Small garages, fleet workshops and repair shops clean greasy parts by hand every day. They need a parts washer: a lidded tub on its own stand that recirculates its cleaner over the work. One person puts a part in, aims a stream that stays where it is pointed, and brushes with both hands. Small parts must not get lost. Dirt should settle away from the work, and the user needs somewhere to keep brushes, rags and spray cans.

The lid must stay up by itself when raised. The cleaner is water-based and used at room temperature, but it collects oil and fuel. If the contents catch fire with the lid open during work, the lid must shut without anyone touching it.

The washer stands indoors on a level floor, among splashes and knocks. Cleaner is sold in 20-litre cans, two to a fill.

The maker is a general metal-products firm. It has laser cutting, presses, brakes, machining, welding and painting, and regular suppliers of castings, mouldings, rubber, extrusions, springs, fasteners and electrical goods.

| Need | Target or limit |
|---|---|
| Yearly volume | 20,000 |
| Closed size, without cord | at most 900 wide, 620 deep, 1,000 mm high |
| Height of the tub's edge | 750 to 950 mm |
| Empty mass | at most 30 kg |
| Working fill | 40 L |
| Largest part lying flat | 400 x 400 mm, 15 kg |
| Storage below | 15 kg |
| Flow at the outlet | at least 3 L/min |
| Force to lift the lid at its front edge | at most 30 N |
| Pull on the open lid's front edge, washer filled | 40 N in the opening direction, no lasting bend |
| Closing in a fire | starts between 55 and 90 °C at the lid |
| Supply | 230 V, 50 Hz, earthed socket for a CEE 7/7 plug; both poles switched |
| Any opening for mains wiring | at least 50 mm above the fluid |
| Drain | G1/4 port, ISO 228 |

---

**What the brief demands**

The stand carries 40 kg of fluid, about 25 kg of washer and two loads of 15 kg. I size each shelf for 200 N, because 15 kg is 147 N and parts get set down hard. All told that is 65 x 9.81 + 400 = 1,040 N. The lid brings three harder cases: holding itself up, being pulled past its stop, and falling in a fire.

**1. A drawn tub on four bolted legs**

A closed cabinet is the alternative. Panels of 1 mm steel round a 672 x 440 mm stand, 574 mm high, weigh 10 kg. Four angle legs weigh 3 kg. The cabinet would bring the washer to about 32 kg, over the limit.

The legs are 1.2 mm steel with 72 mm faces and shallow ribs against knocks. If the washer rocks on two legs, each takes 520 N on about 170 mm², or 3 MPa. Each leg has four M6 screws into a bracket welded under the tub and two into the lower shelf, which ties the legs together.

A folded tub would have four corner seams to weld tight, over 1 m in each washer. At 20,000 a year I draw it instead, from 1 mm DC04, 718 x 482 x 264 mm with 55 mm corners. The turned rim stands 839 mm above the floor.

**2. Fluid below, work above**

The tub's plan is 0.34 m², so 40 L stands about 118 mm deep. The work shelf's deck lies 24 mm above that, which leaves still fluid where dirt can settle. The walls rise 120 mm above the deck against splashes.

The shelf rests on two long beads pressed into the walls, so nothing has to pierce the tub to hold it. The beads stretch the wall by 14 %, well under DC04's 38 % elongation at break. Small parts go in a slotted basket whose feet sit in holes of the shelf. Its slots are 4 mm wide, and what slips through lands on the deck 1 mm below or, through the deck's 6 mm holes, on the tub's floor.

**3. A pump that needs no priming or shaft seal**

An ordinary centrifugal pump outside the tub needs a hole below the fluid level and a seal on its shaft. I put a potted wet-rotor motor, 25 W at 3,000 rpm, in the fluid.

- Its 36 mm impeller has a tip speed of 5.7 m/s, good for u²/2g = 1.6 m of head. The pipe's highest point is 0.3 m above the fluid.
- The motor may start either way, so the vanes are straight. The impeller is loose on the shaft for 280 degrees, so the rotor is already turning when it picks up the load.
- A steel housing encloses the pump. Its cover is sealed on foam, so the pump draws through the filter pad only.
- A friction gooseneck stays where it is bent. Its loads go through a nut into a 3 mm steel seat, not into the plastic elbow.

**4. Mains kept high and dry**

The pump lead leaves through a 24 mm hole whose lower edge is 63 mm above the fluid. The housing's two studs pass through the same patch of wall, inside one gasket. The switch box covers all three holes from outside and hangs on blind weld studs. A two-pole rocker switches live and neutral. Earth bypasses it and joins tub, motor and box at one welded stud.

**5. A lid that always wants to fall**

The lid stops at 61 degrees. Its centre of mass is then about 116 mm in front of the hinge pin. At 90 degrees it would be behind the pin, and the lid would not fall.

A gas spring would hold the lid up in a fire too. I use a folding knee: a 60 mm lower arm and a long upper channel. It locks 6.7 mm past centre when the channel's tail lands on the lower arm. The lid, 3.7 kg or 36 N, loads the stay with 36 x 116 / 57.6 = 73 N. A torsion spring holds the knee over. Without it, a nudge upwards could bring the knee into line, and the lid might then fold it.

**6. The fire release sits in the stay**

The top of the stay is a short plate, pinned to the channel and to the lid. The lid's weight tries to tip it over a 9.2 mm lever, and a fusible link holds it at 15.6 mm: 73 x 9.2 / 15.6 = 43 N. At 72 °C the link parts. The plate tips through 111 degrees, which shortens the stay enough for the lid to shut while the knee stays locked.

**7. Spreading the pull on the lid**

A 40 N pull at the front edge, 548 mm from the hinge, puts 40 x 548 / 57.6 - 73 = 307 N of tension in the stay. A winged doubler spreads this over 72 mm of the 1 mm tub wall. On the lid, a hat-section stiffener 706 mm long takes it.

**Making**

- Tub, lid, lower shelf, basket, housing, covers and switch box: drawn DC01 (its deep-drawing sister DC04 for tub, basket, housing and switch box, which the model still lists as DC01), 0.8 to 1 mm, with generous corner radii and holes pierced after drawing.
- Legs, brackets, stay, hinge leaves, stiffener and work shelf: blanked and bent, 1 to 1.5 mm.
- Drain boss and nozzle: turned. The boss is weldable S235 with a flat seal seat.
- Pump chamber and elbow: moulded PP-GF30; impeller: acetal. All three have draft.
- Filter pad and all gaskets but the pipe's: die-cut foam.
- The mild-steel parts we make are powder coated after any welding, with threads and earth points masked; only the safety plate is zinc plated instead. The hinge pin and knee spring are stainless wire, left bare.
- Bought: motor, gooseneck, fusible link, switch, cord and plug, glands, drain plug, O-rings, pins and fasteners.

**Assembly**

1. Weld the leg brackets, drain boss, stay foot, studs and one hinge leaf to the tub; weld the stiffener and the other leaf to the lid. Coat both.
2. Join lid and tub with the hinge pin and peen its end.
3. Pin the stay together with its spring and link, then pin it to tub and lid.
4. Bolt on the legs and lower shelf.
5. Build the pump into its housing, close the cover, and fix the unit to the right wall with two nuts.
6. Wire the switch box and fix it over those nuts.
7. Screw the straight gooseneck through its nut into the elbow, run the nut up to the seat, then bend the pipe and screw on the nozzle.
8. Fit filter, drain plug, work shelf and basket.

**Check against the brief**

- Closed size: met, 795 x 551 x 866 mm over switch box and hinge, within 900 x 620 x 1,000.
- Edge height: met, 839 mm, between 750 and 950.
- Empty mass: met, about 25 kg of the 30 allowed (tub 8.2, shelves 5.3, lid 3.7, legs and brackets 3.5, pump unit 2.1, the rest 2).
- Fill: met. 40 L stands 118 mm deep in the 264 mm tub and covers the intake and the filter holes, the highest by 7 mm.
- Part size and load: met for a part lying flat. The deck is 487 x 476 mm with the basket lifted out, for a part of 400 x 400. By the flat-plate formula 200 N spread over it gives about 39 MPa, where DC01 yields at 140 or more, and a 5.5 mm sag. A compact 15 kg part set on its middle is to be tested.
- Storage: met for a spread load, about 65 MPa in the lower shelf at 200 N by the same formula and against the same yield, with 314 mm of height for spray cans; 15 kg on one spot is to be tested.
- Flow: to be tested; I estimate 3.5 L/min.
- Lifting force: met, 36 x 275 / 548 = 18 N, about 20 N with the stay, where 30 N is allowed.
- Pull on the open lid: to be tested; I expect the tub's rim to bend from roughly 80 N. Drained and away from a wall, the washer itself tips at about 40 N. The instructions therefore have it stand with its back to a wall.
- Fire closing: the link parts at 72 °C, inside the range, but the target is **missed while the gooseneck stands up**, because the lid lands on it. The lid shuts fully only with the pipe bent down below the rim. Work taller than about 70 mm under the stay would stop it too, so the buyer has still to say how tall the parts are; for taller ones the stay must move to one end of the tub. Before release a pipe on stiff joints that swings only level, below the rim and the shut stay, must replace the gooseneck. Its reach over the deck and the room it leaves for parts have to be tested.
- Supply and switching: met, with a 230 V, 50 Hz motor, an earthed CEE 7/7 plug and a two-pole switch.
- Splashes and knocks: not shown; the closed switch box has to be splashed, and legs and box knocked, in a test.
- Mains openings: met, 63 mm above the fluid, at least 50 being asked.
- Drain: met, G1/4 to ISO 228 in the boss.
- Volume: not shown yet. Press tools and moulds suit 20,000 a year, but each washer's hours on presses, welding and coating must be worked out against the shop's capacity.

Trade-offs I accept, except the first and the third:

- The user must bend the pipe down before closing the lid.
- The folding knee dips to about 30 mm above the deck, so nothing taller than that may lie at the rear centre.
- Pushing the locked lid towards shut with more than about 24 N takes the link past its 180 N rating, and the lid may drop on someone's hands. Before release it needs a stronger link on a stronger hook, both chosen once the hardest likely push has been measured; that link must still part under 43 N.
- The floor is flat, so the last of the fluid has to be wiped out.
- There is no valve, and the pipe drains back at switch-off.

Neither of the changes due before release is in the model yet: it still has the gooseneck and the 180 N link on its present hook.

design.py (build123d, millimetres) builds the pieces and their assembly, and ends with product, the parts list, where each made piece names the folder of its shop programs. Part 1 of 2:

FILE: design.py
from math import acos, atan2, cos, degrees, hypot, radians, sin, sqrt, tan

from build123d import *


# Stand
STAND_L, STAND_W, STAND_H = 672, 440, 575
LEG_H, LEG_W, LEG_T, LEG_R, LEG_FOOT = STAND_H - 1, 72, 1.2, 3, 15
BOLT_ROWS, BOLT_DROP, BOLT_HOLE = (20, 58), 23, 7.5
SHELF_ROW, SHELF_BOLT_Z = sum(BOLT_ROWS) / 2, 246
LEG_HOLES = [*[(row, STAND_H - BOLT_DROP) for row in BOLT_ROWS], (SHELF_ROW, SHELF_BOLT_Z)]
RIB_L, RIB_R, RIB_H, RIB_Z = 516, 9, 1.5, 275
BRACKET_W, BRACKET_H, BRACKET_T, BRACKET_R, BRACKET_TAB = 69, 38, 1.5, 2.5, 22
TAB_GAP = 2  # from an angle's bend to its end tabs
SHELF_L, SHELF_W, SHELF_T, SHELF_H, SHELF_Z = STAND_L - 2 * LEG_T, STAND_W - 2 * LEG_T, 1, 27, 261
SHELF_BORDER, SHELF_SINK, SHELF_R, SHELF_BOLT_DROP = 36, 3, 12, SHELF_Z - SHELF_BOLT_Z
SHELF_WALL = [(-6, SHELF_T / 2), (-SHELF_T / 2, SHELF_T / 2, 3), (-SHELF_T / 2, SHELF_H)]

# Tub
TUB_L, TUB_W, TUB_H, TUB_R, TUB_T = 718, 482, 264, 55, 1
RIM_W, RIM_LIP, RIM_Z = 24, 10, STAND_H + TUB_H
TUB_WALL = [(-25, TUB_T / 2), (-TUB_T / 2, TUB_T / 2, 19), (-TUB_T / 2, TUB_H - TUB_T / 2, 6),
            (RIM_W - TUB_T / 2, TUB_H - TUB_T / 2, 3), (RIM_W - TUB_T / 2, TUB_H - RIM_LIP)]
BEAD_L, BEAD_W, BEAD_FLAT, BEAD_R, BEAD_SLOPE, BEAD_DEPTH, BEAD_Z = 494, 42, 3, 16, 50, 9, 129  # it stretches the wall by 14 %
BEAD_CREST = (BEAD_FLAT - BEAD_W) / 2 + (BEAD_R + TUB_T / 2) * tan(radians(BEAD_SLOPE / 2))
BEAD_WALL = [(1 - BEAD_W / 2, -BEAD_DEPTH - TUB_T / 2), (BEAD_CREST, -BEAD_DEPTH - TUB_T / 2, BEAD_R),
             (BEAD_CREST + BEAD_DEPTH / tan(radians(BEAD_SLOPE)), -TUB_T / 2, 7), (1, -TUB_T / 2)]
PANEL_L, PANEL_W, PANEL_R, PANEL_H, PANEL_Z = 304, 96, 12, 3, 104
DRAIN_AT, BOSS_D, BOSS_H, PILOT_D = (235, 0), 25, 13, 18  # G1/4 port with a flat seat
COLLAR_D, COLLAR_H, SEAL_SEAT_D, SEAL_SEAT_H = 22, 4, 18, 1.55  # the plug's collar holds an O-ring 13 x 2
G14, G14_PITCH, G14_L = 13.16, 1.337, 12  # ISO 228 G1/4

# Lid and piano hinge
LID_L, LID_W, LID_R, LID_T, LID_RISE, LID_SKIRT = 782, 546, 85, 0.8, 20, 11
LID_WALL = [(-55, LID_RISE + LID_T / 2), (-30, LID_RISE + LID_T / 2, 8), (-24, LID_T / 2, 4),
            (-LID_T / 2, LID_T / 2, 3), (-LID_T / 2, -LID_SKIRT)]
LID_TRIM = 6  # the skirt is cut away along the hinge
HAT_L, HAT_W, HAT_H, HAT_BRIM, HAT_T = 706, 66, 15, 16, 1
EAR_GAP, EAR_W, EAR_H, EAR_Y, EAR_WINDOW, EAR_CLEAR = 18, 24, 12, -6, 35, 2
BACKING_W, BACKING_L, BACKING_T = 14, HAT_W - 4 * HAT_T, 3
LABEL_L, LABEL_W, LABEL_R, LABEL_T, LABEL_Y = 162, 96, 8, 0.2, -178
KNUCKLE_L, KNUCKLES, KNUCKLE_PLAY, KNUCKLE_R, CURL = 26, 12, 0.8, 2.2, 290
LEAF_W, LEAF_T, LEAF_NOTCH = 26, 1, 7
HINGE_L, HINGE_PIN_D, HINGE_HEAD_D, HINGE_HEAD_H = 2 * KNUCKLES * KNUCKLE_L - KNUCKLE_PLAY, 4, 6, 1.5
HINGE_PIN_L = HINGE_L + KNUCKLE_PLAY  # between its heads
HINGE = Vector(0, 275, RIM_Z + LEAF_T + KNUCKLE_R)

# Stay: channels that stand along z, web at y = 0; sides as corners (y, z, radius)
STAY_T, STAY_R, PIN_D, PIN_HOLE = 1.5, 1.2, 5, 5.5
LOWER_W, UPPER_W, PLATE_W = 16, 20, 24
LOWER_L, LOWER_PIN, LOWER_EDGE = 60, 7.5, 6.5
UPPER_L, UPPER_PIN, TAIL = 186, 12.5, 16  # the tail lands on the lower arm with the knee 7 past centre
PLATE_PIN, PLATE_BUTT, TOP_PIN, TOP_UP, LINK_SCREW_UP = 14, 0.1, 26, 29, 11
WALL_PIN, WALL_TOP, WALL_DROP, WING_SPAN, WING_W, WING_Z = 18.5, 7, 56, 72, 19, -13
STAY_FOOT = Vector(0, TUB_W / 2 - TUB_T - STAY_T - WALL_PIN, 825)
WALL_SIDE = [(0, -WALL_DROP), (10, -WALL_DROP, 3), (WALL_PIN + 7, -10, 8), (WALL_PIN + 7, WALL_TOP, 7), (0, WALL_TOP)]
WING = [(PLATE_W / 2, -WALL_DROP, 2), (PLATE_W / 2, WING_Z - WING_W / 2, 3), (WING_SPAN / 2, WING_Z - WING_W / 2, 9),
        (WING_SPAN / 2, WING_Z + WING_W / 2, 9), (PLATE_W / 2, WING_Z + WING_W / 2, 3), (PLATE_W / 2, WALL_TOP, 2)]
WALL_PLATE = WING + [(-x, y, r) for x, y, r in WING[::-1]]
LOWER_SIDE = [(0, -7), (LOWER_PIN + LOWER_EDGE, -7, 6), (LOWER_PIN + LOWER_EDGE, LOWER_L + 7, 6), (0, LOWER_L + 7)]
UPPER_SIDE = [(0, -TAIL), (20, -TAIL, 12), (PLATE_PIN + 7, UPPER_L + 8, 7), (4, UPPER_L + 8, 6), (4, UPPER_L, 0.8), (0, UPPER_L)]
PLATE_SIDE = [(0, PLATE_BUTT), (4, PLATE_BUTT, 0.8), (4, -8, 6), (PLATE_PIN + 5, -8, 7), (TOP_PIN + 11, TOP_UP + 7, 7), (16, TOP_UP + 7, 5), (4, 19, 0.8), (0, 19)]
WALL_HOLES = [(WALL_PIN, 0)]
LOWER_HOLES = [(LOWER_PIN, 0), (LOWER_PIN, LOWER_L)]
UPPER_HOLES = [(UPPER_PIN, 0), (PLATE_PIN, UPPER_L)]
PLATE_HOLES = [(PLATE_PIN, 0), (TOP_PIN, TOP_UP)]
KNEE_LOCK = degrees(acos(LOWER_PIN / hypot(UPPER_PIN - STAY_T, TAIL)) - atan2(TAIL, UPPER_PIN - STAY_T))
# The knee spring presses with 70 N mm when locked and 220 when folded
WIRE_D, COIL_R, COILS, COIL_PITCH, PRELOAD, KINK, KINK_R = 1.4, 9, 7, 1.5, 45, 30, 3
COIL_OFF = COIL_R - (WIRE_D + PIN_D) / 2  # the coil bears on the front of the knee pin
TOE_OUT = UPPER_PIN - STAY_T + COIL_OFF - WIRE_D / 2 * cos(radians(KINK))
TOE_UP = TAIL + STAY_T / sin(radians(KNEE_LOCK))  # both toes bear on the webs
TOE_L = (TOE_OUT - COIL_R - KINK_R * (1 - cos(radians(KINK)))) / sin(radians(KINK))
SHANK_L = TOE_UP - TOE_L * cos(radians(KINK)) - KINK_R * sin(radians(KINK))
LINK_SPAN, LINK_L, LINK_W, LINK_R, LINK_T, LINK_END, EYE_W, EYE_L, EYE_R = 40, 34, 14, 4, 0.8, 7, 9, 4.6, 0.4
HOOK_W, HOOK_L, HOOK_ANGLE = 8, 6, 100
VENT_L, VENT_Z = 11, UPPER_L + LINK_SCREW_UP - LINK_SPAN / 2  # lets hot air behind the solder
HOOK_Z = UPPER_L + LINK_SCREW_UP - LINK_SPAN - EYE_L / 2 + 1.2

# Work shelf and basket
WORK_L, WORK_W, WORK_H, WORK_T, WORK_R, WORK_CORNER, WORK_LUG = BEAD_L - 7, 476, 22, 1.2, 1.5, 4, 14
WORK_HOLE, WORK_GRID = 6, (48, 40, 7, 7)
WORK_EDGE = WORK_R + WORK_T  # its rounded edges lie on the beads
WORK_Z = STAND_H + BEAD_Z + BEAD_FLAT / 2 - WORK_EDGE + sqrt((BEAD_R + TUB_T + WORK_EDGE) ** 2 - (BEAD_R - BEAD_DEPTH + (TUB_W - WORK_W) / 2 + WORK_EDGE) ** 2)
BASKET_L, BASKET_W, BASKET_H, BASKET_R, BASKET_T, BASKET_AT = 152, 270, 91, 25, 0.8, (-119, 79)
BASKET_WALL = [(-12, BASKET_T / 2), (-BASKET_T / 2, BASKET_T / 2, 8), (-BASKET_T / 2, BASKET_H - BASKET_T / 2, 3.2), (5, BASKET_H - BASKET_T / 2)]
SLOT_L, SLOT_W, SLOT_GRID = 40, 4, (54, 34, 2, 6)
FOOT_D, FOOT_H, FOOT_SINK, FOOT_GRID = 12, 2.4, 1.5, (100, 218, 2, 2)  # the feet sit in holes of the shelf, clear of the stay

# Pump housing, filter and switch box: x to the front, y up, z into the tub
UNIT_Y, HOUSING_Z, BOX_Z = 100, 708, 777
HOUSING_W, HOUSING_H, HOUSING_D, HOUSING_R, HOUSING_T = 140, 232, 84, 20, 1
HOUSING_WALL = [(-8, HOUSING_T / 2), (-HOUSING_T / 2, HOUSING_T / 2, 5), (-HOUSING_T / 2, HOUSING_D)]
GASKET_L, GASKET_W, GASKET_R, GASKET_BAND, GASKET_T, RECESS = 112, 70, 16, 8, 4, 2.5
COVER_T, COVER_D, COVER_PLAY, COVER_FACE, COVER_SCREW = 0.8, 18, 0.5, HOUSING_D + 4, HOUSING_D - 8
COVER_SEAL, COVER_SEAL_T = (HOUSING_W + 2 * COVER_PLAY, HOUSING_H + 2 * COVER_PLAY, HOUSING_R + COVER_PLAY), 5
COVER_WALL = [(-6, COVER_T / 2), (COVER_PLAY + COVER_T / 2, COVER_T / 2, 1.8), (COVER_PLAY + COVER_T / 2, COVER_D)]
FILTER_W, FILTER_R, FILTER_D, FILTER_BRIM, FILTER_Y = 80, 10, 8.8, 9, -52
FILTER_WALL = [(-5, COVER_T / 2), (-COVER_T / 2, COVER_T / 2, 2.5), (-COVER_T / 2, FILTER_D - COVER_T / 2, 3.2), (FILTER_BRIM, FILTER_D - COVER_T / 2)]
SIEVE_HOLE, SIEVE_GRID, PAD_W, PAD_R, PAD_T = 6, (11, 11, 6, 6), 76, 8, 10
RAIL_L, RAIL_FOOT, RAIL_LIP, RAIL_STEP, RAIL_ANGLE, FILTER_LIFT = 84, 10, 8, 1.6, 30, 0.5
BOX_W, BOX_H, BOX_D, BOX_R, BOX_T = 98, 56, 43, 9, 0.8
BOX_END = [(55, -35, 14), (72, -17, 10), (72, 17, 10), (55, 35, 14)]
BOX_FLANGE = BOX_END + [(-x, -y, r) for x, y, r in BOX_END]
BOX_WALL = [(-8, BOX_T / 2), (-BOX_T / 2, BOX_T / 2, 6), (-BOX_T / 2, BOX_D - BOX_T / 2, 3.2), (24, BOX_D - BOX_T / 2)]
BOX_SEAL_T, DIMPLE_D, DIMPLE_H = 3, 11, 2  # dimples under the nuts set the gasket's squeeze
BOX_STUDS, CORD_DROP = [(-63, 9), (63, -9)], 7  # the rear stud and the cord's entry
UNIT_STUDS, STUD_HOLE, STUD_FOOT = [(-36, 0), (36, 0)], 6.2, 0.8
ROCKER_W, ROCKER_H, BOX_AXIS = 22, 30, 22  # 22 x 30 rocker cut-out
WINDOW_D, LEAD_GLAND, TUB_EARTH, CORD_D = 24, (-14, -8), (-8, 16), 6
BOX_EARTH, WEEP_AT, WEEP_D = (-16, -BOX_H / 2, 15), (-32, -BOX_H / 2, 30), 3
RING_Z, RING_T, WASHER_T = 3.7, 0.8, 0.8  # ring terminals lie on an earth stud's first nut
M4_HOLE, CLINCH_HOLE, GLAND_HOLE, OUTLET_HOLE = 4.5, 5.4, 12.3, 14

# Pump, elbow and flexible pipe
PUMP = Vector(319, 110, HOUSING_Z - HOUSING_H / 2 + HOUSING_T)
CHAMBER_BORE, CHAMBER_H, CHAMBER_FLOOR, PLASTIC, DRAFT = 40, 42, 21, 2, 1
POSTS, POST_D, OUTLET_Z, OUTLET_L, INTAKE_HOLE = [(-19, 19), (19, -19)], 9.5, 29, 46, 4.5
SPIGOT_D, BORE, HOSE_D, HOSE_L = 12, 7, 17, 53
IMPELLER_D, VANES, VANE_H, VANE_T, EYE_DEPTH, SHAFT_D = 36, 6, 9, 1.4, 4, 4  # the vanes run 1 off the floor
HUB_H, HUB_PLAY, END_PLAY = 8.5, 0.2, 0.3
DOG_IN, DOG_OUT, DOG_H, DOG_ARC, DOG_ROOM = 4.5, 7.5, 2.5, 40, 3
MOTOR_W, MOTOR_H, MOTOR_SPIGOT, MOTOR_EAR = 52, 58, 6, 3
PIPE_Y, ELBOW_H, ELBOW_L, ELBOW_D, ELBOW_FOOT, RISER_D = 8, 20, 48, 19, 7, 8
SEAT_W, SEAT_H, SEAT_L, SEAT_T, SEAT_R, SEAT_HOLE = 56, 80, 38, 3, 8, 13.5
LOCK_T, PIPE_NUT_H, NUT_ROOM, PIPE_SEAL_D, PIPE_SEAL_T, SQUEEZE = 1, 6, 2, 11, 2, 0.2  # G1/4 bulkhead end of the pipe
SEAT_UP = ELBOW_H + NUT_ROOM + PIPE_NUT_H
STUD_L = LOCK_T + SEAT_T + PIPE_NUT_H + NUT_ROOM + G14_L
SOCKET_DEPTH = G14_L + (1 - SQUEEZE) * PIPE_SEAL_T
SEAT_REACH = UNIT_Y - HOUSING_W / 2 - PIPE_Y
PIPE_D, PIPE_BORE, PIPE_PITCH, PIPE_FOOT, PIPE_RISE, PIPE_ARCS, PIPE_END = 12, 7, 3.5, 130, 52, [(160, 90), (128, 62)], 36
NOZZLE_D, NOZZLE_L, NOZZLE_SLEEVE, NOZZLE_CONE, TIP_D, JET_D = 13, 32, 18, 5, 8, 6
NOZZLE_THREAD, NOZZLE_THREAD_L, NOZZLE_DRILL_L, PIPE_THREAD_L = 10, 12, 15, 10  # M10 x 1

PLUG_AT = (378, 180, 325)
CORD = [(382, 198, 770), (399, 207, 692), (391, 200, 546), (393, 215, 442), (389, 203, 416), (374, 175, 415), (364, 166, 446), (395, 184, 526),
        (443, 186, 590), (481, 197, 618), (488, 187, 651), (463, 167, 660), (410, 172, 625), (395, 177, 573), (392, 174, 528), (381, 163, 480),
        (406, 168, 449), (428, 195, 450), (428, 210, 475), (398, 212, 524), (395, 212, 580), (426, 214, 628), (456, 195, 638), (464, 170, 617),
        (429, 160, 574), (394, 160, 524), (368, 150, 458)]

UP = (Align.CENTER, Align.CENTER, Align.MIN)
DOWN = (Align.CENTER, Align.CENTER, Align.MAX)


def outline(corners):
    """A face from corners (x, y) or (x, y, radius)."""
    with BuildSketch() as face:
        with BuildLine():
            FilletPolyline([c[:2] for c in corners], radius=[c[2] if len(c) > 2 else 0 for c in corners], close=True)
        make_face()
    return face.sketch


def bent(middle, t):
    """The section of a sheet whose middle line runs through (x, y, inside radius)."""
    with BuildSketch() as section:
        with BuildLine():
            FilletPolyline([p[:2] for p in middle], radius=[p[2] + t / 2 for p in middle[1:-1]])
        trace(line_width=t)
    return section.sketch


def drawn(length, width, radius, wall, t):
    """A drawn pan. The wall's middle line is given as (outward from the plan, height, inside radius)."""
    inset, level = wall[0]
    with BuildSketch() as plan:
        RectangleRounded(length, width, radius)
    with BuildPart() as pan:
        with BuildSketch(Plane.XZ.shift_origin((length / 2, 0, 0))):
            add(bent(wall, t))
        sweep(path=plan.wire())
        with BuildSketch(Plane.XY.offset(level)):
            RectangleRounded(length + 2 * inset, width + 2 * inset, radius + inset)
        extrude(amount=t / 2, both=True)
    return pan.part


def emboss(length, width, radius, height):
    """A raised form with 45 degree walls, by the sizes of its top."""
    with BuildPart() as form:
        with BuildSketch():
            RectangleRounded(length + 2 * height, width + 2 * height, radius + height)
        extrude(amount=height, taper=45)
    return form.part


def bead(length, radius, depth, t=0):
    """A round groove along x, sunk into z = 0; with t, the back of a sheet that has it."""
    with BuildPart() as form:
        with BuildSketch(Plane.XY.offset(radius - depth)):
            SlotOverall(length + 2 * t, 2 * (radius + t))
            split(bisect_by=Plane.XZ)
        revolve(axis=Axis((0, 0, radius - depth), (1, 0, 0)))
        split(bisect_by=Plane.XY, keep=Keep.BOTTOM)
    return form.part


def angle_iron(width, height, t, radius, tab):
    """An upright angle with a mitred tab turned in at the foot of each face."""
    root, run = radius + t + TAB_GAP, tab - 3 * t
    with BuildPart() as iron:
        with BuildSketch(Plane.YZ):
            add(bent([(t / 2, 3 * t), (t / 2, t / 2, t), (tab, t / 2)], t))
        extrude(amount=width)
        with BuildSketch():
            Polygon((root, 0), (width, 0), (width, 3 * t), (width - run, tab), (root + run, tab), (root, 3 * t), align=None)
        extrude(amount=3 * t, mode=Mode.INTERSECT)
        mirror(about=Plane((0, 0, 0), z_dir=(1, -1, 0)))
        with BuildSketch(Plane.XY.offset(3 * t)):
            add(bent([(width, t / 2), (t / 2, t / 2, radius), (t / 2, width)], t))
        extrude(amount=height - 3 * t)
    return iron.part


def channel(width, side, holes):
    """A link of the stay, with pin holes through both sides."""
    edge, depth = (width - STAY_T) / 2, max(c[0] for c in side) + 1
    with BuildPart() as link:
        with BuildSketch(Plane.YZ):
            add(outline(side))
            with Locations(holes):
                Circle(PIN_HOLE / 2, mode=Mode.SUBTRACT)
        extrude(amount=width, both=True)
        with BuildSketch():
            add(bent([(-edge, depth), (-edge, STAY_T / 2, STAY_R), (edge, STAY_T / 2, STAY_R), (edge, depth)], STAY_T))
        extrude(amount=2 * UPPER_L, both=True, mode=Mode.INTERSECT)
    return link.part


def spigot(length):
    """A solid hose tail along z with one barb."""
    r = SPIGOT_D / 2
    with BuildPart() as tail:
        with BuildSketch(Plane.XZ):
            Polygon((0, 0), (r, 0), (r, length - 5), (r + 0.4, length - 4.5), (r - 0.4, length), (0, length), align=None)
        revolve()
    return tail.part


# Holes of the right wall: (diameter, y, z)
TUB_HOLES = [(d, UNIT_Y - x, BOX_Z - STAND_H + y) for d, places in ((WINDOW_D, [LEAD_GLAND]), (STUD_HOLE, UNIT_STUDS)) for x, y in places]


def make_tub_shell():
    with BuildPart() as shell:
        add(drawn(TUB_L, TUB_W, TUB_R, TUB_WALL, TUB_T))
        with Locations(DRAIN_AT):
            Hole(PILOT_D / 2 + 0.1)
        for d, y, z in TUB_HOLES:
            with Locations(Plane.YZ.offset(TUB_L / 2) * Pos(y, z)):
                Hole(d / 2, 4)
    return shell.part


def make_tub():
    plan = BEAD_L, BEAD_W, BEAD_W / 2 - 0.5
    with BuildPart() as tub:
        add(make_tub_shell())
        for side in (1, -1):
            # The long beads are the ledges of the work shelf
            wall = Plane((0, side * TUB_W / 2, BEAD_Z), x_dir=(1, 0, 0), z_dir=(0, side, 0))
            with BuildSketch(wall):
                RectangleRounded(*plan)
            extrude(amount=-TUB_T, mode=Mode.SUBTRACT)
            add(wall * drawn(*plan, BEAD_WALL, TUB_T))
            end = Plane((side * TUB_L / 2, 0, PANEL_Z), x_dir=(0, 1, 0), z_dir=(side, 0, 0))
            for plane, mode in ((end, Mode.ADD), (end.offset(-TUB_T), Mode.SUBTRACT)):
                add(plane * emboss(PANEL_L, PANEL_W, PANEL_R, PANEL_H), mode=mode)
    return tub.part


def ribbed(iron):
    """Two long ribs in each face of a leg."""
    with BuildPart() as leg:
        add(iron)
        for row in BOLT_ROWS:
            for at, inward in (((row, LEG_T, RIB_Z), (0, 1, 0)), ((LEG_T, row, RIB_Z), (1, 0, 0))):
                place = Plane(at, x_dir=(0, 0, 1), z_dir=inward)
                add(place * bead(RIB_L, RIB_R, RIB_H, LEG_T))
                add(place * bead(RIB_L, RIB_R, RIB_H), mode=Mode.SUBTRACT)
    return leg.part


def make_leg():
    with BuildPart() as leg:
        add(ribbed(angle_iron(LEG_W, LEG_H, LEG_T, LEG_R, LEG_FOOT)))
        with BuildSketch(Plane.XZ, Plane.YZ), Locations(LEG_HOLES):
            Circle(BOLT_HOLE / 2)
        extrude(amount=LEG_T, both=True, mode=Mode.SUBTRACT)
    return leg.part


def make_leg_bracket():
    with BuildPart() as bracket:
        add(angle_iron(BRACKET_W, BRACKET_H, BRACKET_T, BRACKET_R, BRACKET_TAB))
        with BuildSketch(Plane.XZ, Plane.YZ):
            with Locations([(row - LEG_T, BOLT_DROP) for row in BOLT_ROWS]):
                Circle(BOLT_HOLE / 2)
        extrude(amount=BRACKET_T, both=True, mode=Mode.SUBTRACT)
    return bracket.part


def shelf_shell(wall):
    """The lower shelf, face down."""
    with BuildPart() as shell:
        add(drawn(SHELF_L, SHELF_W, SHELF_R, wall, SHELF_T))
        panel = emboss(SHELF_L - 2 * SHELF_BORDER, SHELF_W - 2 * SHELF_BORDER, SHELF_R, SHELF_SINK)
        add(Pos(Z=SHELF_T) * panel)
        add(panel, mode=Mode.SUBTRACT)
    return shell.part


def make_lower_shelf():
    with BuildPart() as shelf:
        add(shelf_shell(SHELF_WALL))
        for plane, span in ((Plane.XZ, STAND_L), (Plane.YZ, STAND_W)):
            with Locations(plane * Pos(0, SHELF_BOLT_DROP)), GridLocations(span - 2 * SHELF_ROW, 0, 2, 1):
                Hole(BOLT_HOLE / 2)
    return shelf.part


def make_drain_boss():
    with BuildPart() as boss:
        Cylinder(BOSS_D / 2, BOSS_H, align=DOWN)
        chamfer(boss.edges().sort_by(Axis.Z)[0], 0.5)
        Cylinder(PILOT_D / 2, TUB_T, align=UP)
        Hole(G14 / 2)
    return boss.part


def make_work_shelf():
    """The long edges are turned up and lie on the beads. The ends are turned down, and their lugs straddle the beads' ends."""
    with BuildPart() as shelf:
        for plane, span, run, lip in ((Plane.XZ, WORK_L, WORK_W, WORK_T - WORK_H), (Plane.YZ, WORK_W, WORK_L, WORK_H)):
            edge, deck = (span - WORK_T) / 2, WORK_T / 2
            with BuildSketch(plane):
                add(bent([(-edge, lip), (-edge, deck, WORK_R), (edge, deck, WORK_R), (edge, lip)], WORK_T))
            extrude(amount=run / 2 - WORK_CORNER, both=True)
        with Locations((0, 0, WORK_T - WORK_H)), GridLocations(WORK_L - WORK_T, 0, 2, 1):
            Box(WORK_T, WORK_W, WORK_LUG, align=UP)
        with GridLocations(*WORK_GRID):
            Hole(WORK_HOLE / 2)
        with Locations(BASKET_AT), GridLocations(*FOOT_GRID):
            Hole(FOOT_D / 2 + FOOT_SINK)
    return shelf.part


def basket_shell(wall):
    with BuildPart() as shell:
        add(drawn(BASKET_L, BASKET_W, BASKET_R, wall, BASKET_T))
        for level, mode in ((0, Mode.ADD), (BASKET_T, Mode.SUBTRACT)):
            with Locations((0, 0, level)), GridLocations(*FOOT_GRID):
                Cone(FOOT_D / 2, FOOT_D / 2 + FOOT_H, FOOT_H, align=DOWN, mode=mode)
    return shell.part


def make_basket():
    with BuildPart() as basket:
        add(basket_shell(BASKET_WALL))
        with BuildSketch(), GridLocations(*SLOT_GRID):
            SlotOverall(SLOT_L, SLOT_W)
        extrude(amount=BASKET_T, mode=Mode.SUBTRACT)
    return basket.part


def make_lid():
    corner = LID_W / 2 - LID_R
    with BuildPart() as lid:
        add(drawn(LID_L, LID_W, LID_R, LID_WALL, LID_T))
        with BuildSketch():
            with Locations((0, LID_W / 2)):
                Rectangle(LID_L + 2, 2 * LID_R)
            RectangleRounded(LID_L - 2 * LID_TRIM, LID_W - 2 * LID_TRIM, LID_R - LID_TRIM, mode=Mode.SUBTRACT)
        extrude(amount=LID_RISE, both=True, mode=Mode.SUBTRACT)
        with BuildSketch(Plane.YZ):
            Polygon((corner, -4), (corner - 20, -LID_SKIRT - 1), (corner, -LID_SKIRT - 1), align=None)
        extrude(amount=LID_L, both=True, mode=Mode.SUBTRACT)
    return lid.part


def make_stiffener():
    t, side, brim, ear = HAT_T, (HAT_W - HAT_T) / 2, HAT_W / 2 + HAT_BRIM, (EAR_GAP + HAT_T) / 2
    root = EAR_GAP / 2 - 2 * t
    with BuildPart() as hat:
        with BuildSketch(Plane.YZ):
            add(bent([(-brim, HAT_H - t / 2), (-side, HAT_H - t / 2, t), (-side, t / 2, t), (side, t / 2, t), (side, HAT_H - t / 2, t), (brim, HAT_H - t / 2)], t))
        extrude(amount=HAT_L / 2, both=True)
        with BuildSketch(Pos(0, EAR_Y)):
            RectangleRounded(2 * EAR_WINDOW, EAR_W + 2 * EAR_CLEAR, EAR_W / 2)
            Rectangle(2 * root, HAT_W, mode=Mode.SUBTRACT)
        extrude(amount=t, mode=Mode.SUBTRACT)
        with BuildPart():  # two ears, turned down out of the windows
            with BuildSketch(Plane.XZ.offset(-EAR_Y)):
                add(bent([(-ear, -EAR_WINDOW), (-ear, t / 2, t), (ear, t / 2, t), (ear, -EAR_WINDOW)], t))
            extrude(amount=EAR_W, both=True)
            with BuildSketch(Plane.YZ.shift_origin((0, EAR_Y, 0))):
                SlotCenterToCenter(2 * EAR_H, EAR_W, rotation=90)
                with Locations((0, -EAR_H)):
                    Circle(PIN_HOLE / 2, mode=Mode.SUBTRACT)
            extrude(amount=EAR_GAP, both=True, mode=Mode.INTERSECT)
    return hat.part


def make_ear_backing():
    """A doubler on the stiffener's crown, between the ears' windows and from bend to bend."""
    with BuildPart() as bar:
        Box(BACKING_W, BACKING_L, BACKING_T, align=UP)
    return bar.part


def make_label():
    with BuildPart() as label:
        with BuildSketch():
            RectangleRounded(LABEL_L, LABEL_W, LABEL_R)
        extrude(amount=LABEL_T)
    return label.part


def make_hinge_leaf():
    r = KNUCKLE_R + LEAF_T / 2
    with BuildPart() as leaf:
        with BuildSketch(*[Plane.YZ.offset(2 * k * KNUCKLE_L - HINGE_L / 2) for k in range(KNUCKLES)]):
            with BuildLine():
                Line((-LEAF_NOTCH, -r), (0, -r))
                CenterArc((0, 0), r, -90, CURL)
            trace(line_width=LEAF_T)
        extrude(amount=KNUCKLE_L - KNUCKLE_PLAY)
        with Locations((0, -(LEAF_W + LEAF_NOTCH) / 2, -r)):
            Box(HINGE_L, LEAF_W - LEAF_NOTCH, LEAF_T)
    return leaf.part


def make_hinge_pin():
    with BuildPart() as pin:
        Cylinder(HINGE_PIN_D / 2, HINGE_PIN_L, align=UP)
        with Locations((0, 0, -HINGE_HEAD_H), (0, 0, HINGE_PIN_L)):
            Cylinder(HINGE_HEAD_D / 2, HINGE_HEAD_H, align=UP)
    return pin.part


def make_wall_plate():
    """A doubler under the wall bracket, with a weld wing on each side."""
    with BuildPart() as plate:
        with BuildSketch():
            add(outline(WALL_PLATE))
        extrude(amount=STAY_T)
    return plate.part


def make_wall_bracket():
    return channel(UPPER_W, WALL_SIDE, WALL_HOLES)


def make_lower_arm():
    return channel(LOWER_W, LOWER_SIDE, LOWER_HOLES)


def make_upper_arm():
    turn, mid = radians(HOOK_ANGLE), STAY_T / 2
    setback = (STAY_R + mid) * tan(turn / 2)
    with BuildPart() as arm:
        add(channel(UPPER_W, UPPER_SIDE, UPPER_HOLES))
        with Locations((0, mid, HOOK_Z - setback - STAY_T)):  # the link's hook is turned out of a window in the web
            Box(HOOK_W + 2 * STAY_T, STAY_T, HOOK_L - setback + turn * (STAY_R + 0.38 * STAY_T) + 2 * STAY_T, align=UP, mode=Mode.SUBTRACT)
        with BuildSketch(Plane.XZ * Pos(0, VENT_Z)):
            RectangleRounded(HOOK_W, VENT_L, 1)
        extrude(amount=-STAY_T, mode=Mode.SUBTRACT)
        with BuildSketch(Plane.YZ):
            add(bent([(mid, HOOK_Z - HOOK_L), (mid, HOOK_Z, STAY_R), (mid - HOOK_L * sin(turn), HOOK_Z + HOOK_L * cos(turn))], STAY_T))
        extrude(amount=HOOK_W / 2, both=True)
    return arm.part


def make_safety_plate():
    """Under a pull its web butts on the upper arm's; under the lid's weight the fusible link holds it.
    When the link melts the plate tips right over, which shortens the locked stay enough for the lid to shut."""
    with BuildPart() as plate:
        add(channel(PLATE_W, PLATE_SIDE, PLATE_HOLES))
        with Locations(Plane.XZ * Pos(0, LINK_SCREW_UP)):
            Hole(M4_HOLE / 2)
    return plate.part


def make_knee_spring():
    """A torsion spring about z with two like legs; folding the knee winds it up."""
    with BuildLine() as wire:
        coil = Helix(COIL_PITCH, COILS * COIL_PITCH, COIL_R, center=(0, 0, -COILS * COIL_PITCH / 2))
        for end, out in ((coil @ 0, Vector(0, -1, 0)), (coil @ 1, Vector(0, 1, 0))):
            toe = out * cos(radians(KINK)) + (sin(radians(KINK)), 0, 0)
            shank = Line(end, end + out * SHANK_L)
            kink = TangentArc(shank @ 1, shank @ 1 + (out + toe) * KINK_R * tan(radians(KINK / 2)), tangent=out)
            Line(kink @ 1, kink @ 1 + toe * TOE_L)
    path = wire.wire()
    with BuildPart() as spring:
        with BuildSketch(Plane(path @ 0, z_dir=path % 0)):
            Circle(WIRE_D / 2)
        sweep(path=path, is_frenet=True)
    return spring.part


# Holes of the pump housing: (diameter, place, outward normal)
PUMP_OUT, PUMP_UP = TUB_L / 2 - TUB_T - PUMP.X, PUMP.Z - HOUSING_Z
COVER_NUTS = [((side * HOUSING_W / 2, 0, COVER_SCREW), (side, 0, 0)) for side in (1, -1)]
HOUSING_HOLES = [*[(CLINCH_HOLE, *nut) for nut in COVER_NUTS],
                 *[(CLINCH_HOLE, (UNIT_Y - PUMP.Y - y, -HOUSING_H / 2, PUMP_OUT - x), (0, -1, 0)) for x, y in POSTS],
                 (GLAND_HOLE, (LEAD_GLAND[0], LEAD_GLAND[1] + BOX_Z - HOUSING_Z, 0), (0, 0, -1)),
                 (OUTLET_HOLE, (HOUSING_W / 2, PUMP_UP + OUTLET_Z, PUMP_OUT), (1, 0, 0))]


def housing_shell(wall):
    """Its back lies on the tub's wall; a groove round the studs and the gland sets the squeeze of the window gasket."""
    land = GASKET_BAND + RECESS
    with BuildPart() as groove:
        add(emboss(GASKET_L, GASKET_W, GASKET_R, RECESS))
        add(Pos(Z=RECESS) * Rot(X=180) * emboss(GASKET_L - 2 * land, GASKET_W - 2 * land, GASKET_R - land, RECESS), mode=Mode.SUBTRACT)
    with BuildPart() as shell:
        add(drawn(HOUSING_W, HOUSING_H, HOUSING_R, wall, HOUSING_T))
        for level, mode in ((HOUSING_T, Mode.ADD), (0, Mode.SUBTRACT)):
            add(Pos(0, BOX_Z - HOUSING_Z, level) * groove.part, mode=mode)
    return shell.part


def band(length, width, radius, t):
    with BuildPart() as gasket:
        with BuildSketch():
            RectangleRounded(length, width, radius)
            offset(amount=-GASKET_BAND, mode=Mode.SUBTRACT)
        extrude(amount=t)
    return gasket.part


def make_window_gasket():
    return band(GASKET_L, GASKET_W, GASKET_R, GASKET_T)


def make_cover_gasket():
    """The housing's rim sinks into it, so that the pump draws through the filter only."""
    return band(*COVER_SEAL, COVER_SEAL_T)


def make_box_gasket():
    with BuildPart() as gasket:
        with BuildSketch():
            add(outline(BOX_FLANGE))
            RectangleRounded(BOX_W, BOX_H, BOX_R, mode=Mode.SUBTRACT)
            with Locations(BOX_STUDS):
                Circle((DIMPLE_D + DIMPLE_H) / 2, mode=Mode.SUBTRACT)
        extrude(amount=BOX_SEAL_T)
    return gasket.part


def make_pump_housing():
    with BuildPart() as housing:
        add(housing_shell(HOUSING_WALL))
        for d, at, normal in HOUSING_HOLES:
            with Locations(Plane(at, z_dir=normal)):
                Hole(d / 2, 4)
    return housing.part


def make_housing_cover():
    with BuildPart() as cover:
        add(drawn(HOUSING_W, HOUSING_H, HOUSING_R, COVER_WALL, COVER_T))
        with Locations((0, FILTER_Y)), GridLocations(*SIEVE_GRID):
            Hole(SIEVE_HOLE / 2)
        with Locations(Plane.YZ * Pos(0, COVER_FACE - COVER_SCREW)):
            Hole(M4_HOLE / 2 + 0.25)
    return cover.part


def make_filter_cover():
    with BuildPart() as cover:
        add(drawn(FILTER_W, FILTER_W, FILTER_R, FILTER_WALL, COVER_T))
        with GridLocations(*SIEVE_GRID):
            Hole(SIEVE_HOLE / 2)
    return cover.part


def make_filter_rail():
    t = COVER_T
    with BuildPart() as rail:
        with BuildSketch(Plane.YZ):
            add(bent([(-RAIL_FOOT, t / 2), (0, t / 2, t), (RAIL_STEP / tan(radians(RAIL_ANGLE)), RAIL_STEP + t / 2, t), (RAIL_LIP, RAIL_STEP + t / 2)], t))
        extrude(amount=RAIL_L / 2, both=True)
    return rail.part


def make_filter_pad():
    with BuildPart() as pad:
        with BuildSketch():
            RectangleRounded(PAD_W, PAD_W, PAD_R)
        extrude(amount=PAD_T)
    return pad.part


def box_shell(wall):
    with BuildPart() as shell:
        add(drawn(BOX_W, BOX_H, BOX_R, wall, BOX_T))
        for level, mode in ((BOX_D, Mode.ADD), (BOX_D - BOX_T, Mode.SUBTRACT)):
            with Locations((0, 0, level)), Locations(BOX_STUDS):
                Cone(DIMPLE_D / 2 + DIMPLE_H, DIMPLE_D / 2, DIMPLE_H, align=UP, mode=mode)
    return shell.part


def make_switch_box():
    with BuildPart() as box:
        add(box_shell(BOX_WALL))
        with BuildSketch():
            add(outline(BOX_FLANGE))
            with Locations(BOX_STUDS):
                Circle(STUD_HOLE / 2, mode=Mode.SUBTRACT)
        extrude(amount=BOX_D + DIMPLE_H, mode=Mode.INTERSECT)
        with BuildSketch(Plane.YZ * Pos(0, BOX_AXIS)):
            Rectangle(ROCKER_H, ROCKER_W)
        extrude(amount=BOX_W, mode=Mode.SUBTRACT)
        with BuildSketch(Plane.YZ * Pos(-CORD_DROP, BOX_AXIS)):
            Circle(GLAND_HOLE / 2)
        extrude(amount=-BOX_W, mode=Mode.SUBTRACT)
        for d, at in ((M4_HOLE, BOX_EARTH), (WEEP_D, WEEP_AT)):
            with Locations(Plane(at, z_dir=(0, -1, 0))):
                Hole(d / 2, 4)
    return box.part


def make_pump_chamber():
    """An open cup on two posts, closed by the motor. Outside and screw holes are drafted both ways from the outlet's axis."""
    parting, floor = Plane.XY.offset(OUTLET_Z), CHAMBER_FLOOR + PLASTIC
    with BuildPart() as chamber:
        for reach, post in ((CHAMBER_H - OUTLET_Z, CHAMBER_H - OUTLET_Z), (CHAMBER_FLOOR - OUTLET_Z, -OUTLET_Z)):
            with BuildSketch(parting):
                Circle(CHAMBER_BORE / 2 + PLASTIC + 0.2)
            extrude(amount=reach, taper=DRAFT)
            with BuildSketch(parting):
                Rectangle(2 * hypot(*POSTS[0]), 3, rotation=-45)
            extrude(amount=reach, taper=DRAFT)
            with BuildSketch(parting), Locations(POSTS):
                Circle(POST_D / 2)
            extrude(amount=post, taper=DRAFT)
        add(Pos(Z=OUTLET_Z) * Rot(X=90) * spigot(OUTLET_L))
        with BuildSketch(Plane.XY.offset(CHAMBER_H)):
            Circle(CHAMBER_BORE / 2)
        extrude(amount=floor - CHAMBER_H, taper=DRAFT, mode=Mode.SUBTRACT)
        with Locations((0, 0, CHAMBER_H)):  # lead-in for the O-ring
            Cone(CHAMBER_BORE / 2 - 0.1, CHAMBER_BORE / 2 + 0.5, 1.2, align=DOWN, mode=Mode.SUBTRACT)
        with BuildSketch(Plane.XZ.offset(OUTLET_L) * Pos(0, OUTLET_Z)):
            Circle(BORE / 2 + 0.2)
        extrude(amount=-OUTLET_L, taper=DRAFT / 2, mode=Mode.SUBTRACT)
        for reach in (CHAMBER_H - OUTLET_Z, -OUTLET_Z):
            with BuildSketch(parting), Locations(POSTS):
                Circle(M4_HOLE / 2)
            extrude(amount=reach, taper=-DRAFT / 2, mode=Mode.SUBTRACT)
        with Locations((0, 0), PolarLocations(6.5, 6).locations):  # intake strainer
            Hole(INTAKE_HOLE / 2)
    return chamber.part


def dog():
    """A driving dog that stands on z = 0, beside the axis."""
    with BuildPart() as sector:
        with BuildSketch(Plane.XZ * Pos(DOG_IN, 0)):
            Rectangle(DOG_OUT - DOG_IN, DOG_H, align=Align.MIN)
        revolve(revolution_arc=DOG_ARC)
    return sector.part


def make_impeller():
    """Straight vanes on a disc, since the motor starts either way. It is loose on the shaft: the rotor gets up to speed before its dog picks it up."""
    with BuildPart() as impeller:
        with BuildSketch():
            Circle(IMPELLER_D / 2)
        extrude(amount=PLASTIC, taper=DRAFT)
        for k in range(VANES // 2):
            with BuildSketch(Plane.XY.offset(PLASTIC)):
                Rectangle(IMPELLER_D - 1, VANE_T, rotation=k * 360 / VANES)
            extrude(amount=VANE_H, taper=DRAFT)
        with Locations((0, 0, PLASTIC + VANE_H)):  # the eye
            Cone(SHAFT_D / 2 + PLASTIC + 1, IMPELLER_D / 4, EYE_DEPTH, align=DOWN, mode=Mode.SUBTRACT)
        with BuildSketch(Plane.XY.offset(PLASTIC)):
            Circle(SHAFT_D / 2 + PLASTIC)
        extrude(amount=HUB_H - PLASTIC, taper=DRAFT)
        with BuildSketch():
            Circle((SHAFT_D + HUB_PLAY) / 2)
        extrude(amount=HUB_H, taper=-DRAFT / 2, mode=Mode.SUBTRACT)
        add(Rot(X=180) * dog())
    return impeller.part


def make_elbow():
    with BuildPart() as elbow:
        with BuildSketch():
            Circle(ELBOW_D / 2)
        extrude(amount=ELBOW_H, taper=DRAFT)
        with BuildSketch():
            Circle(ELBOW_D / 2)
        extrude(amount=-ELBOW_FOOT, taper=20)
        add(Rot(X=-90) * spigot(ELBOW_L))
        with Locations((0, 0, ELBOW_H)):
            Hole(G14 / 2, SOCKET_DEPTH)
        with BuildSketch(Plane.XY.offset(ELBOW_H - SOCKET_DEPTH)):
            Circle(RISER_D / 2)
        extrude(amount=SOCKET_DEPTH - ELBOW_H - RISER_D / 2, taper=DRAFT, mode=Mode.SUBTRACT)
        with BuildSketch(Plane.XZ.offset(-ELBOW_L)):
            Circle(BORE / 2 + 0.2)
        extrude(amount=ELBOW_L, taper=DRAFT / 2, mode=Mode.SUBTRACT)
    return elbow.part


def make_elbow_seat():
    t = SEAT_T
    with BuildPart() as seat:
        with BuildSketch(Plane.YZ):
            add(bent([(-SEAT_L, t / 2), (-t / 2, t / 2, t), (-t / 2, SEAT_H)], t))
        extrude(amount=SEAT_W / 2, both=True)
        fillet(seat.edges().filter_by(Axis.Z).group_by(Axis.Y)[0] + seat.edges().filter_by(Axis.Y).group_by(Axis.Z)[-1], SEAT_R)
        with Locations((0, -SEAT_REACH)):
            Hole(SEAT_HOLE / 2)
    return seat.part


def make_hose():
    with BuildPart() as hose:
        Cylinder(HOSE_D / 2, HOSE_L)
        Hole(SPIGOT_D / 2)
    return hose.part


def make_nozzle():
    core = NOZZLE_THREAD / 2 - 0.5
    with BuildPart() as nozzle:
        with BuildSketch(Plane.XZ):
            Polygon((NOZZLE_THREAD / 2, 0), (NOZZLE_D / 2, 0), (NOZZLE_D / 2, NOZZLE_SLEEVE), (TIP_D / 2, NOZZLE_SLEEVE + NOZZLE_CONE),
                    (TIP_D / 2, NOZZLE_L - 0.5), (TIP_D / 2 - 0.5, NOZZLE_L), (JET_D / 2, NOZZLE_L),
                    (JET_D / 2, NOZZLE_DRILL_L + (core - JET_D / 2) * tan(radians(20))), (core, NOZZLE_DRILL_L),
                    (core, NOZZLE_THREAD_L), (NOZZLE_THREAD / 2, NOZZLE_THREAD_L), align=None)
        revolve()
    return nozzle.part


# Bought parts

def make_link_half():
    with BuildPart() as half:
        with BuildSketch():
            with Locations((0, LINK_END - LINK_L / 2)):
                RectangleRounded(LINK_W, LINK_L, LINK_R)
            RectangleRounded(EYE_W, EYE_L, EYE_R, mode=Mode.SUBTRACT)
        extrude(amount=LINK_T)
        with Locations((0, -LINK_SPAN / 2, LINK_T)), GridLocations(0, 6, 1, 2):
            add(emboss(6, 1.2, EYE_R, LINK_T))
    return half.part


def neck_path():
    with BuildLine(Plane.XZ) as path:
        last = Line((0, 0), (0, PIPE_RISE))
        for radius, turn in PIPE_ARCS:
            last = JernArc(last @ 1, last % 1, radius, turn)
        Line(last @ 1, last @ 1 + (last % 1) * PIPE_END)
    return path.wire()


def wound(path):
    """The ribbed outside of the gooseneck."""
    steps = 2 * round(path.length / PIPE_PITCH)
    stations = [Plane(path @ (k / steps), x_dir=(0, 1, 0), z_dir=path % (k / steps)) for k in range(steps + 1)]
    return Solid.make_loft([Wire.make_circle(PIPE_D / 2 - 0.7 * (1 - k % 2), at) for k, at in enumerate(stations)], ruled=True)


def make_pipe_foot():
    """The standing length of the gooseneck, with its G1/4 fitting."""
    with BuildPart() as pipe:
        with BuildSketch():
            RegularPolygon(19 / 2, 6, major_radius=False, rotation=30)
        extrude(amount=7)
        Cylinder(7, 22, align=UP)
        Cylinder(G14 / 2, STUD_L, align=DOWN)
        add(wound(Edge.make_line((0, 0, 22), (0, 0, PIPE_FOOT))))
        Hole(PIPE_BORE / 2)
    return pipe.part


def make_pipe_neck():
    """The length of the gooseneck that is bent by hand, with its M10 x 1 end."""
    path = neck_path()
    with BuildPart() as pipe:
        add(wound(path))
        with BuildSketch():
            Circle(PIPE_BORE / 2)
        sweep(path=path, mode=Mode.SUBTRACT)
        add(Plane(path @ 1, z_dir=path % 1) * ring(PIPE_BORE, NOZZLE_THREAD, PIPE_THREAD_L))
    return pipe.part


def make_motor():
    with BuildPart() as motor:
        with BuildSketch():
            RectangleRounded(MOTOR_W, MOTOR_W, 7)
        extrude(amount=MOTOR_H)
        fillet(motor.edges().group_by(Axis.Z)[-1], 3)
        Cylinder(CHAMBER_BORE / 2 - 0.2, MOTOR_SPIGOT, align=DOWN)
        add(Pos(Z=-4.8) * ring(36.7, CHAMBER_BORE, 2.8), mode=Mode.SUBTRACT)
        Hole(8.2, 30)
        with Locations((0, 0, MOTOR_EAR)), Locations(POSTS):  # two corners are cut down to screw ears
            Box(15, 15, MOTOR_H, align=UP, mode=Mode.SUBTRACT)
            Hole(M4_HOLE / 2)
    return motor.part


def make_rotor():
    with BuildPart() as rotor:
        with Locations((0, 0, DOG_ROOM - MOTOR_SPIGOT - 1)):
            Cylinder(8, 36.8 - DOG_ROOM, align=UP)
            Cylinder(DOG_IN - 0.5, DOG_ROOM, align=DOWN)
            Cylinder(SHAFT_D / 2, DOG_ROOM + HUB_H + 2.2, align=DOWN)
            add(Rot(X=180) * dog())
        add(Pos(Z=-MOTOR_SPIGOT - 1 - HUB_H - END_PLAY - 0.65) * ring(3.2, 5, 0.65), mode=Mode.SUBTRACT)
    return rotor.part


def make_switch():
    with BuildPart() as switch:
        Box(29, 36, 3, align=UP)
        chamfer(switch.edges().group_by(Axis.Z)[-1], 1.5)
        Box(ROCKER_W - 0.2, ROCKER_H - 0.2, 18, align=DOWN)
        with BuildSketch(Plane.YZ):  # snap wings
            Polygon((ROCKER_H / 2 + 0.6, -BOX_T), (ROCKER_H / 2 - 1, -BOX_T), (ROCKER_H / 2 - 1, -12), align=None)
            mirror(about=Plane.YZ)
        extrude(amount=4, both=True)
        Box(19.4, 26.4, 18, mode=Mode.SUBTRACT)
        with Locations((0, 0, -18)), GridLocations(11, 14, 2, 2):  # 6.3 x 0.8 blades
            Box(6.3, 0.8, 8, align=DOWN)
    return switch.part


def make_rocker():
    lens = [(-12.5, 0), (-9, -6), (9, -6), (12.5, 0), (12.5, 4), (0, 5), (-11, 8)]
    with BuildPart() as rocker:
        with BuildSketch(Plane.YZ):
            Polygon(*lens, align=None)
        extrude(amount=9.5, both=True)
        with BuildSketch(*[Plane.YZ.offset(x) * Pos(0, 0.5) for x in (-5.5, 0, 5.5)]):  # ribs of the lens
            Polygon(*lens, align=None)
        extrude(amount=1, both=True)
    return rocker.part


def make_plug():
    """CEE 7/7 angled plug: 4.8 pins 19 apart along -z, cord out along +y."""
    with BuildPart() as plug:
        Cylinder(18, 18, align=DOWN)
        with BuildSketch():
            add(outline([(-14, -15, 10), (14, -15, 10), (8, 28, 2), (-8, 28, 2)]))
        extrude(amount=18)
        fillet(plug.edges().group_by(Axis.Z)[-1], 1.5)
        with Locations(Plane.ZX * Pos(9, 0, 28)):
            Cone(5.5, 4, 22, align=UP)
            for k in range(5):
                with Locations((0, 0, 3 + 4 * k)):
                    Cylinder(6.5 - 0.3 * k, 2)
        with Locations((0, 0, -18)), GridLocations(19, 0, 2, 1):
            Cylinder(2.4, 19, align=DOWN)
    return plug.part


def ring(bore, outside, height):
    with BuildPart() as part:
        Cylinder(outside / 2, height, align=UP)
        Hole(bore / 2)
    return part.part


def nut(d, flats, height):
    with BuildPart() as part:
        with BuildSketch():
            RegularPolygon(flats / 2, 6, major_radius=False)
            Circle(d / 2, mode=Mode.SUBTRACT)
        extrude(amount=height)
    return part.part


def pan_screw(d, length):
    head = {4: 3.1, 6: 4.6}[d]
    with BuildPart() as screw:
        Cylinder(d, head, align=UP)
        fillet(screw.edges().sort_by(Axis.Z)[-1], 0.55 * head)
        Cylinder(d / 2, length, align=DOWN)
        with BuildSketch(Plane.XZ, Plane.YZ):
            Polygon((-0.55 * d, head), (0, 0.25 * head), (0.55 * d, head), align=None)
        extrude(amount=0.09 * d, both=True, mode=Mode.SUBTRACT)
    return screw.part


def hex_screw(d, length):
    with BuildPart() as screw:
        with BuildSketch():
            RegularPolygon(1.75 * d / 2, 6, major_radius=False)
        extrude(amount=0.7 * d)
        Cylinder(d / 2, length, align=DOWN)
    return screw.part


def cap_screw(d, length):
    with BuildPart() as screw:
        Cylinder(1.75 * d / 2, d, align=UP)
        Cylinder(d / 2, length, align=DOWN)
        with BuildSketch(Plane.XY.offset(d)):
            RegularPolygon(0.75 * d / 2, 6, major_radius=False)
        extrude(amount=-d / 2, mode=Mode.SUBTRACT)
    return screw.part


def weld_stud(length):
    with BuildPart() as stud:
        Cylinder(2, length, align=UP)
        Cylinder(2.75, STUD_FOOT, align=UP)
    return stud.part


def flange_nut():
    with BuildPart() as part:
        add(nut(4, 7, 4.5))
        add(ring(4, 10, 0.9))
    return part.part


def clinch_nut():
    with BuildPart() as part:
        Cylinder(7.9 / 2, 2, align=UP)
        Cylinder(CLINCH_HOLE / 2, 0.9, align=DOWN)
        Hole(2)
    return part.part


def clevis_pin(grip):
    with BuildPart() as pin:
        Cylinder(4, 2, align=UP)
        chamfer(pin.edges().sort_by(Axis.Z)[-1], 0.8)
        Cylinder(PIN_D / 2, grip + 4, align=DOWN)
        chamfer(pin.edges().sort_by(Axis.Z)[0], 0.6)
        add(Pos(Z=-grip - 1.25) * ring(4, 6, 0.75), mode=Mode.SUBTRACT)
    return pin.part


def e_clip(groove, outside, t):
    with BuildPart() as clip:
        add(ring(groove, outside, t))
        with Locations((groove, 0)):
            Box(2 * groove, 0.83 * groove, 2, mode=Mode.SUBTRACT)
    return clip.part


def gland():
    with BuildPart() as part:
        add(nut(8, 15, 3.5))
        with BuildSketch(Plane.XZ):
            Polygon((CORD_D / 2, -8), (6, -8), (6, 5.5), (8.4, 5.5), (8.4, 16), (6, 22), (CORD_D / 2, 22), align=None)
        revolve()
    return part.part

def drain_plug():
    with BuildPart() as plug:
        with BuildSketch():
            RegularPolygon(17 / 2, 6, major_radius=False)
        extrude(amount=-COLLAR_H - 6)
        Cylinder(COLLAR_D / 2, COLLAR_H, align=DOWN)
        Cylinder(G14 / 2, G14_L, align=UP)
        add(Pos(Z=-SEAL_SEAT_H) * ring(G14, SEAL_SEAT_D, SEAL_SEAT_H), mode=Mode.SUBTRACT)
    return plug.part


def hose_clip():
    with BuildPart() as clip:
        Cylinder(HOSE_D / 2 + 0.4, 7)
        with Locations((0, HOSE_D / 2 + 1)):
            Box(5, 4, 7)
        Hole(HOSE_D / 2 - 0.3)
    return clip.part


def bearing_of(v):
    """The turn about x that brings +z onto v."""
    return degrees(atan2(-v.Y, v.Z))


def corner_angle(a, b, opposite):
    return degrees(acos((a * a + b * b - opposite * opposite) / (2 * a * b)))


if __name__ == "__main__":
    corners = [Pos(x * STAND_L / 2, y * STAND_W / 2) * Rot(Z=90 * k) for k, (x, y) in enumerate([(-1, -1), (1, -1), (1, 1), (-1, 1)])]
    sides = [(Rot(Z=90 * k) * Plane.XZ.offset(out / 2).location, span / 2) for k, (out, span) in enumerate([(STAND_W, STAND_L), (STAND_L, STAND_W)] * 2)]
    bolts = [(face * Pos(end * (half - row), z), LEG_T + t) for face, half in sides
             for (row, z), t in zip(LEG_HOLES, (BRACKET_T, BRACKET_T, SHELF_T)) for end in (-1, 1)]
    drain = Pos(*DRAIN_AT, STAND_H)

    # The spring takes the knee past centre until the upper arm's tail lands on the lower arm; that sets the lid's angle
    locked, reach = Pos(Z=LOWER_L) * Rot(X=KNEE_LOCK), Vector(0, TOP_PIN - UPPER_PIN, UPPER_L + TOP_UP)
    strut, foot = (locked * Pos(reach)).position, STAY_FOOT - HINGE
    on_hinge = Pos(0, -HINGE.Y, KNUCKLE_R + LEAF_T)
    ear = on_hinge * Pos(0, EAR_Y, LID_RISE - HAT_H - EAR_H)
    lid_open = bearing_of(ear.position) - bearing_of(foot) + corner_angle(foot.length, ear.position.length, strut.length)
    lid_shut = degrees(atan2(2 * (KNUCKLE_R + LEAF_T), HINGE.Y + TUB_W / 2 + RIM_W - 4))  # its front lies on the rim
    swing = Pos(HINGE) * Rot(X=-lid_open)
    lid, top_pin = swing * on_hinge, (swing * ear).position
    lower = Pos(STAY_FOOT) * Rot(X=bearing_of(top_pin - STAY_FOOT) - bearing_of(strut))
    knee = lower * locked
    plate = knee * Pos(Z=UPPER_L)
    knee_pin, plate_pin = knee.position, (plate * Pos(Y=PLATE_PIN - UPPER_PIN)).position
    # Either the knee's fold or the plate's tip shortens the stay to its shut length
    shut = ((Pos(HINGE) * Rot(X=lid_shut) * ear).position - STAY_FOOT).length
    fold = corner_angle(LOWER_L, reach.length, shut) - 180 - KNEE_LOCK - bearing_of(reach)
    links = (plate_pin - STAY_FOOT).length, (top_pin - plate_pin).length
    tipped = corner_angle(*links, shut) - corner_angle(*links, strut.length)
    coil = knee * Plane((0, COIL_OFF, 0), x_dir=(0, -1, 0), z_dir=(-1, 0, 0)).location
    link = plate * Pos(0, -UPPER_PIN - 2 * WASHER_T, LINK_SCREW_UP) * Rot(X=90)
    short_pins = [Pos(at) * Rot(Y=90) * Pos(Z=UPPER_W / 2) for at in (STAY_FOOT, knee_pin)]
    long_pins = [Pos(at) * Rot(Y=90) * Pos(Z=PLATE_W / 2) for at in (plate_pin, top_pin)]
    clips = [at * Pos(Z=-grip - 1.22) for pins, grip in ((short_pins, UPPER_W), (long_pins, PLATE_W)) for at in pins]

    housing = Plane((TUB_L / 2 - TUB_T, UNIT_Y, HOUSING_Z), x_dir=(0, -1, 0), z_dir=(-1, 0, 0)).location
    sieve = housing * Pos(0, FILTER_Y, COVER_FACE)
    window = housing * Pos(0, BOX_Z - HOUSING_Z)
    outside = window * Pos(Z=-TUB_T)
    box = outside * Pos(Z=-DIMPLE_H - BOX_D)
    switch = Pos((box * Pos(BOX_W / 2, 0, BOX_AXIS)).position) * Rot(X=90)
    cord_gland = box * Pos(-BOX_W / 2, -CORD_DROP, BOX_AXIS) * Rot(Y=-90)
    lead_gland = window * Pos(*LEAD_GLAND, HOUSING_T)
    earth_stud = outside * Pos(TUB_EARTH) * Rot(X=180)
    studs = {"Earth stud-1": earth_stud * Pos(Z=STUD_FOOT), "Earth screw-1": box * Pos(BOX_EARTH) * Rot(X=-90) * Pos(Z=BOX_T)}
    stacks = [at * Pos(Z=z) for at, rings in zip(studs.values(), (3, 1)) for z in (0, RING_Z + rings * RING_T)]
    mounts = [(face * Pos(at) * Rot(X=180), grip) for face, places, grip in ((window, UNIT_STUDS, TUB_T), (outside, BOX_STUDS, BOX_T)) for at in places]
    fixings = [housing * Plane(at, z_dir=out).location for at, out in COVER_NUTS]
    motor = Pos(PUMP) * Pos(Z=CHAMBER_H)
    impeller = motor * Pos(Z=-MOTOR_SPIGOT - 1) * Rot(X=180)
    posts = [Pos(PUMP) * Pos(at) for at in POSTS]
    elbow = Pos(PUMP.X, PIPE_Y, PUMP.Z + OUTLET_Z)
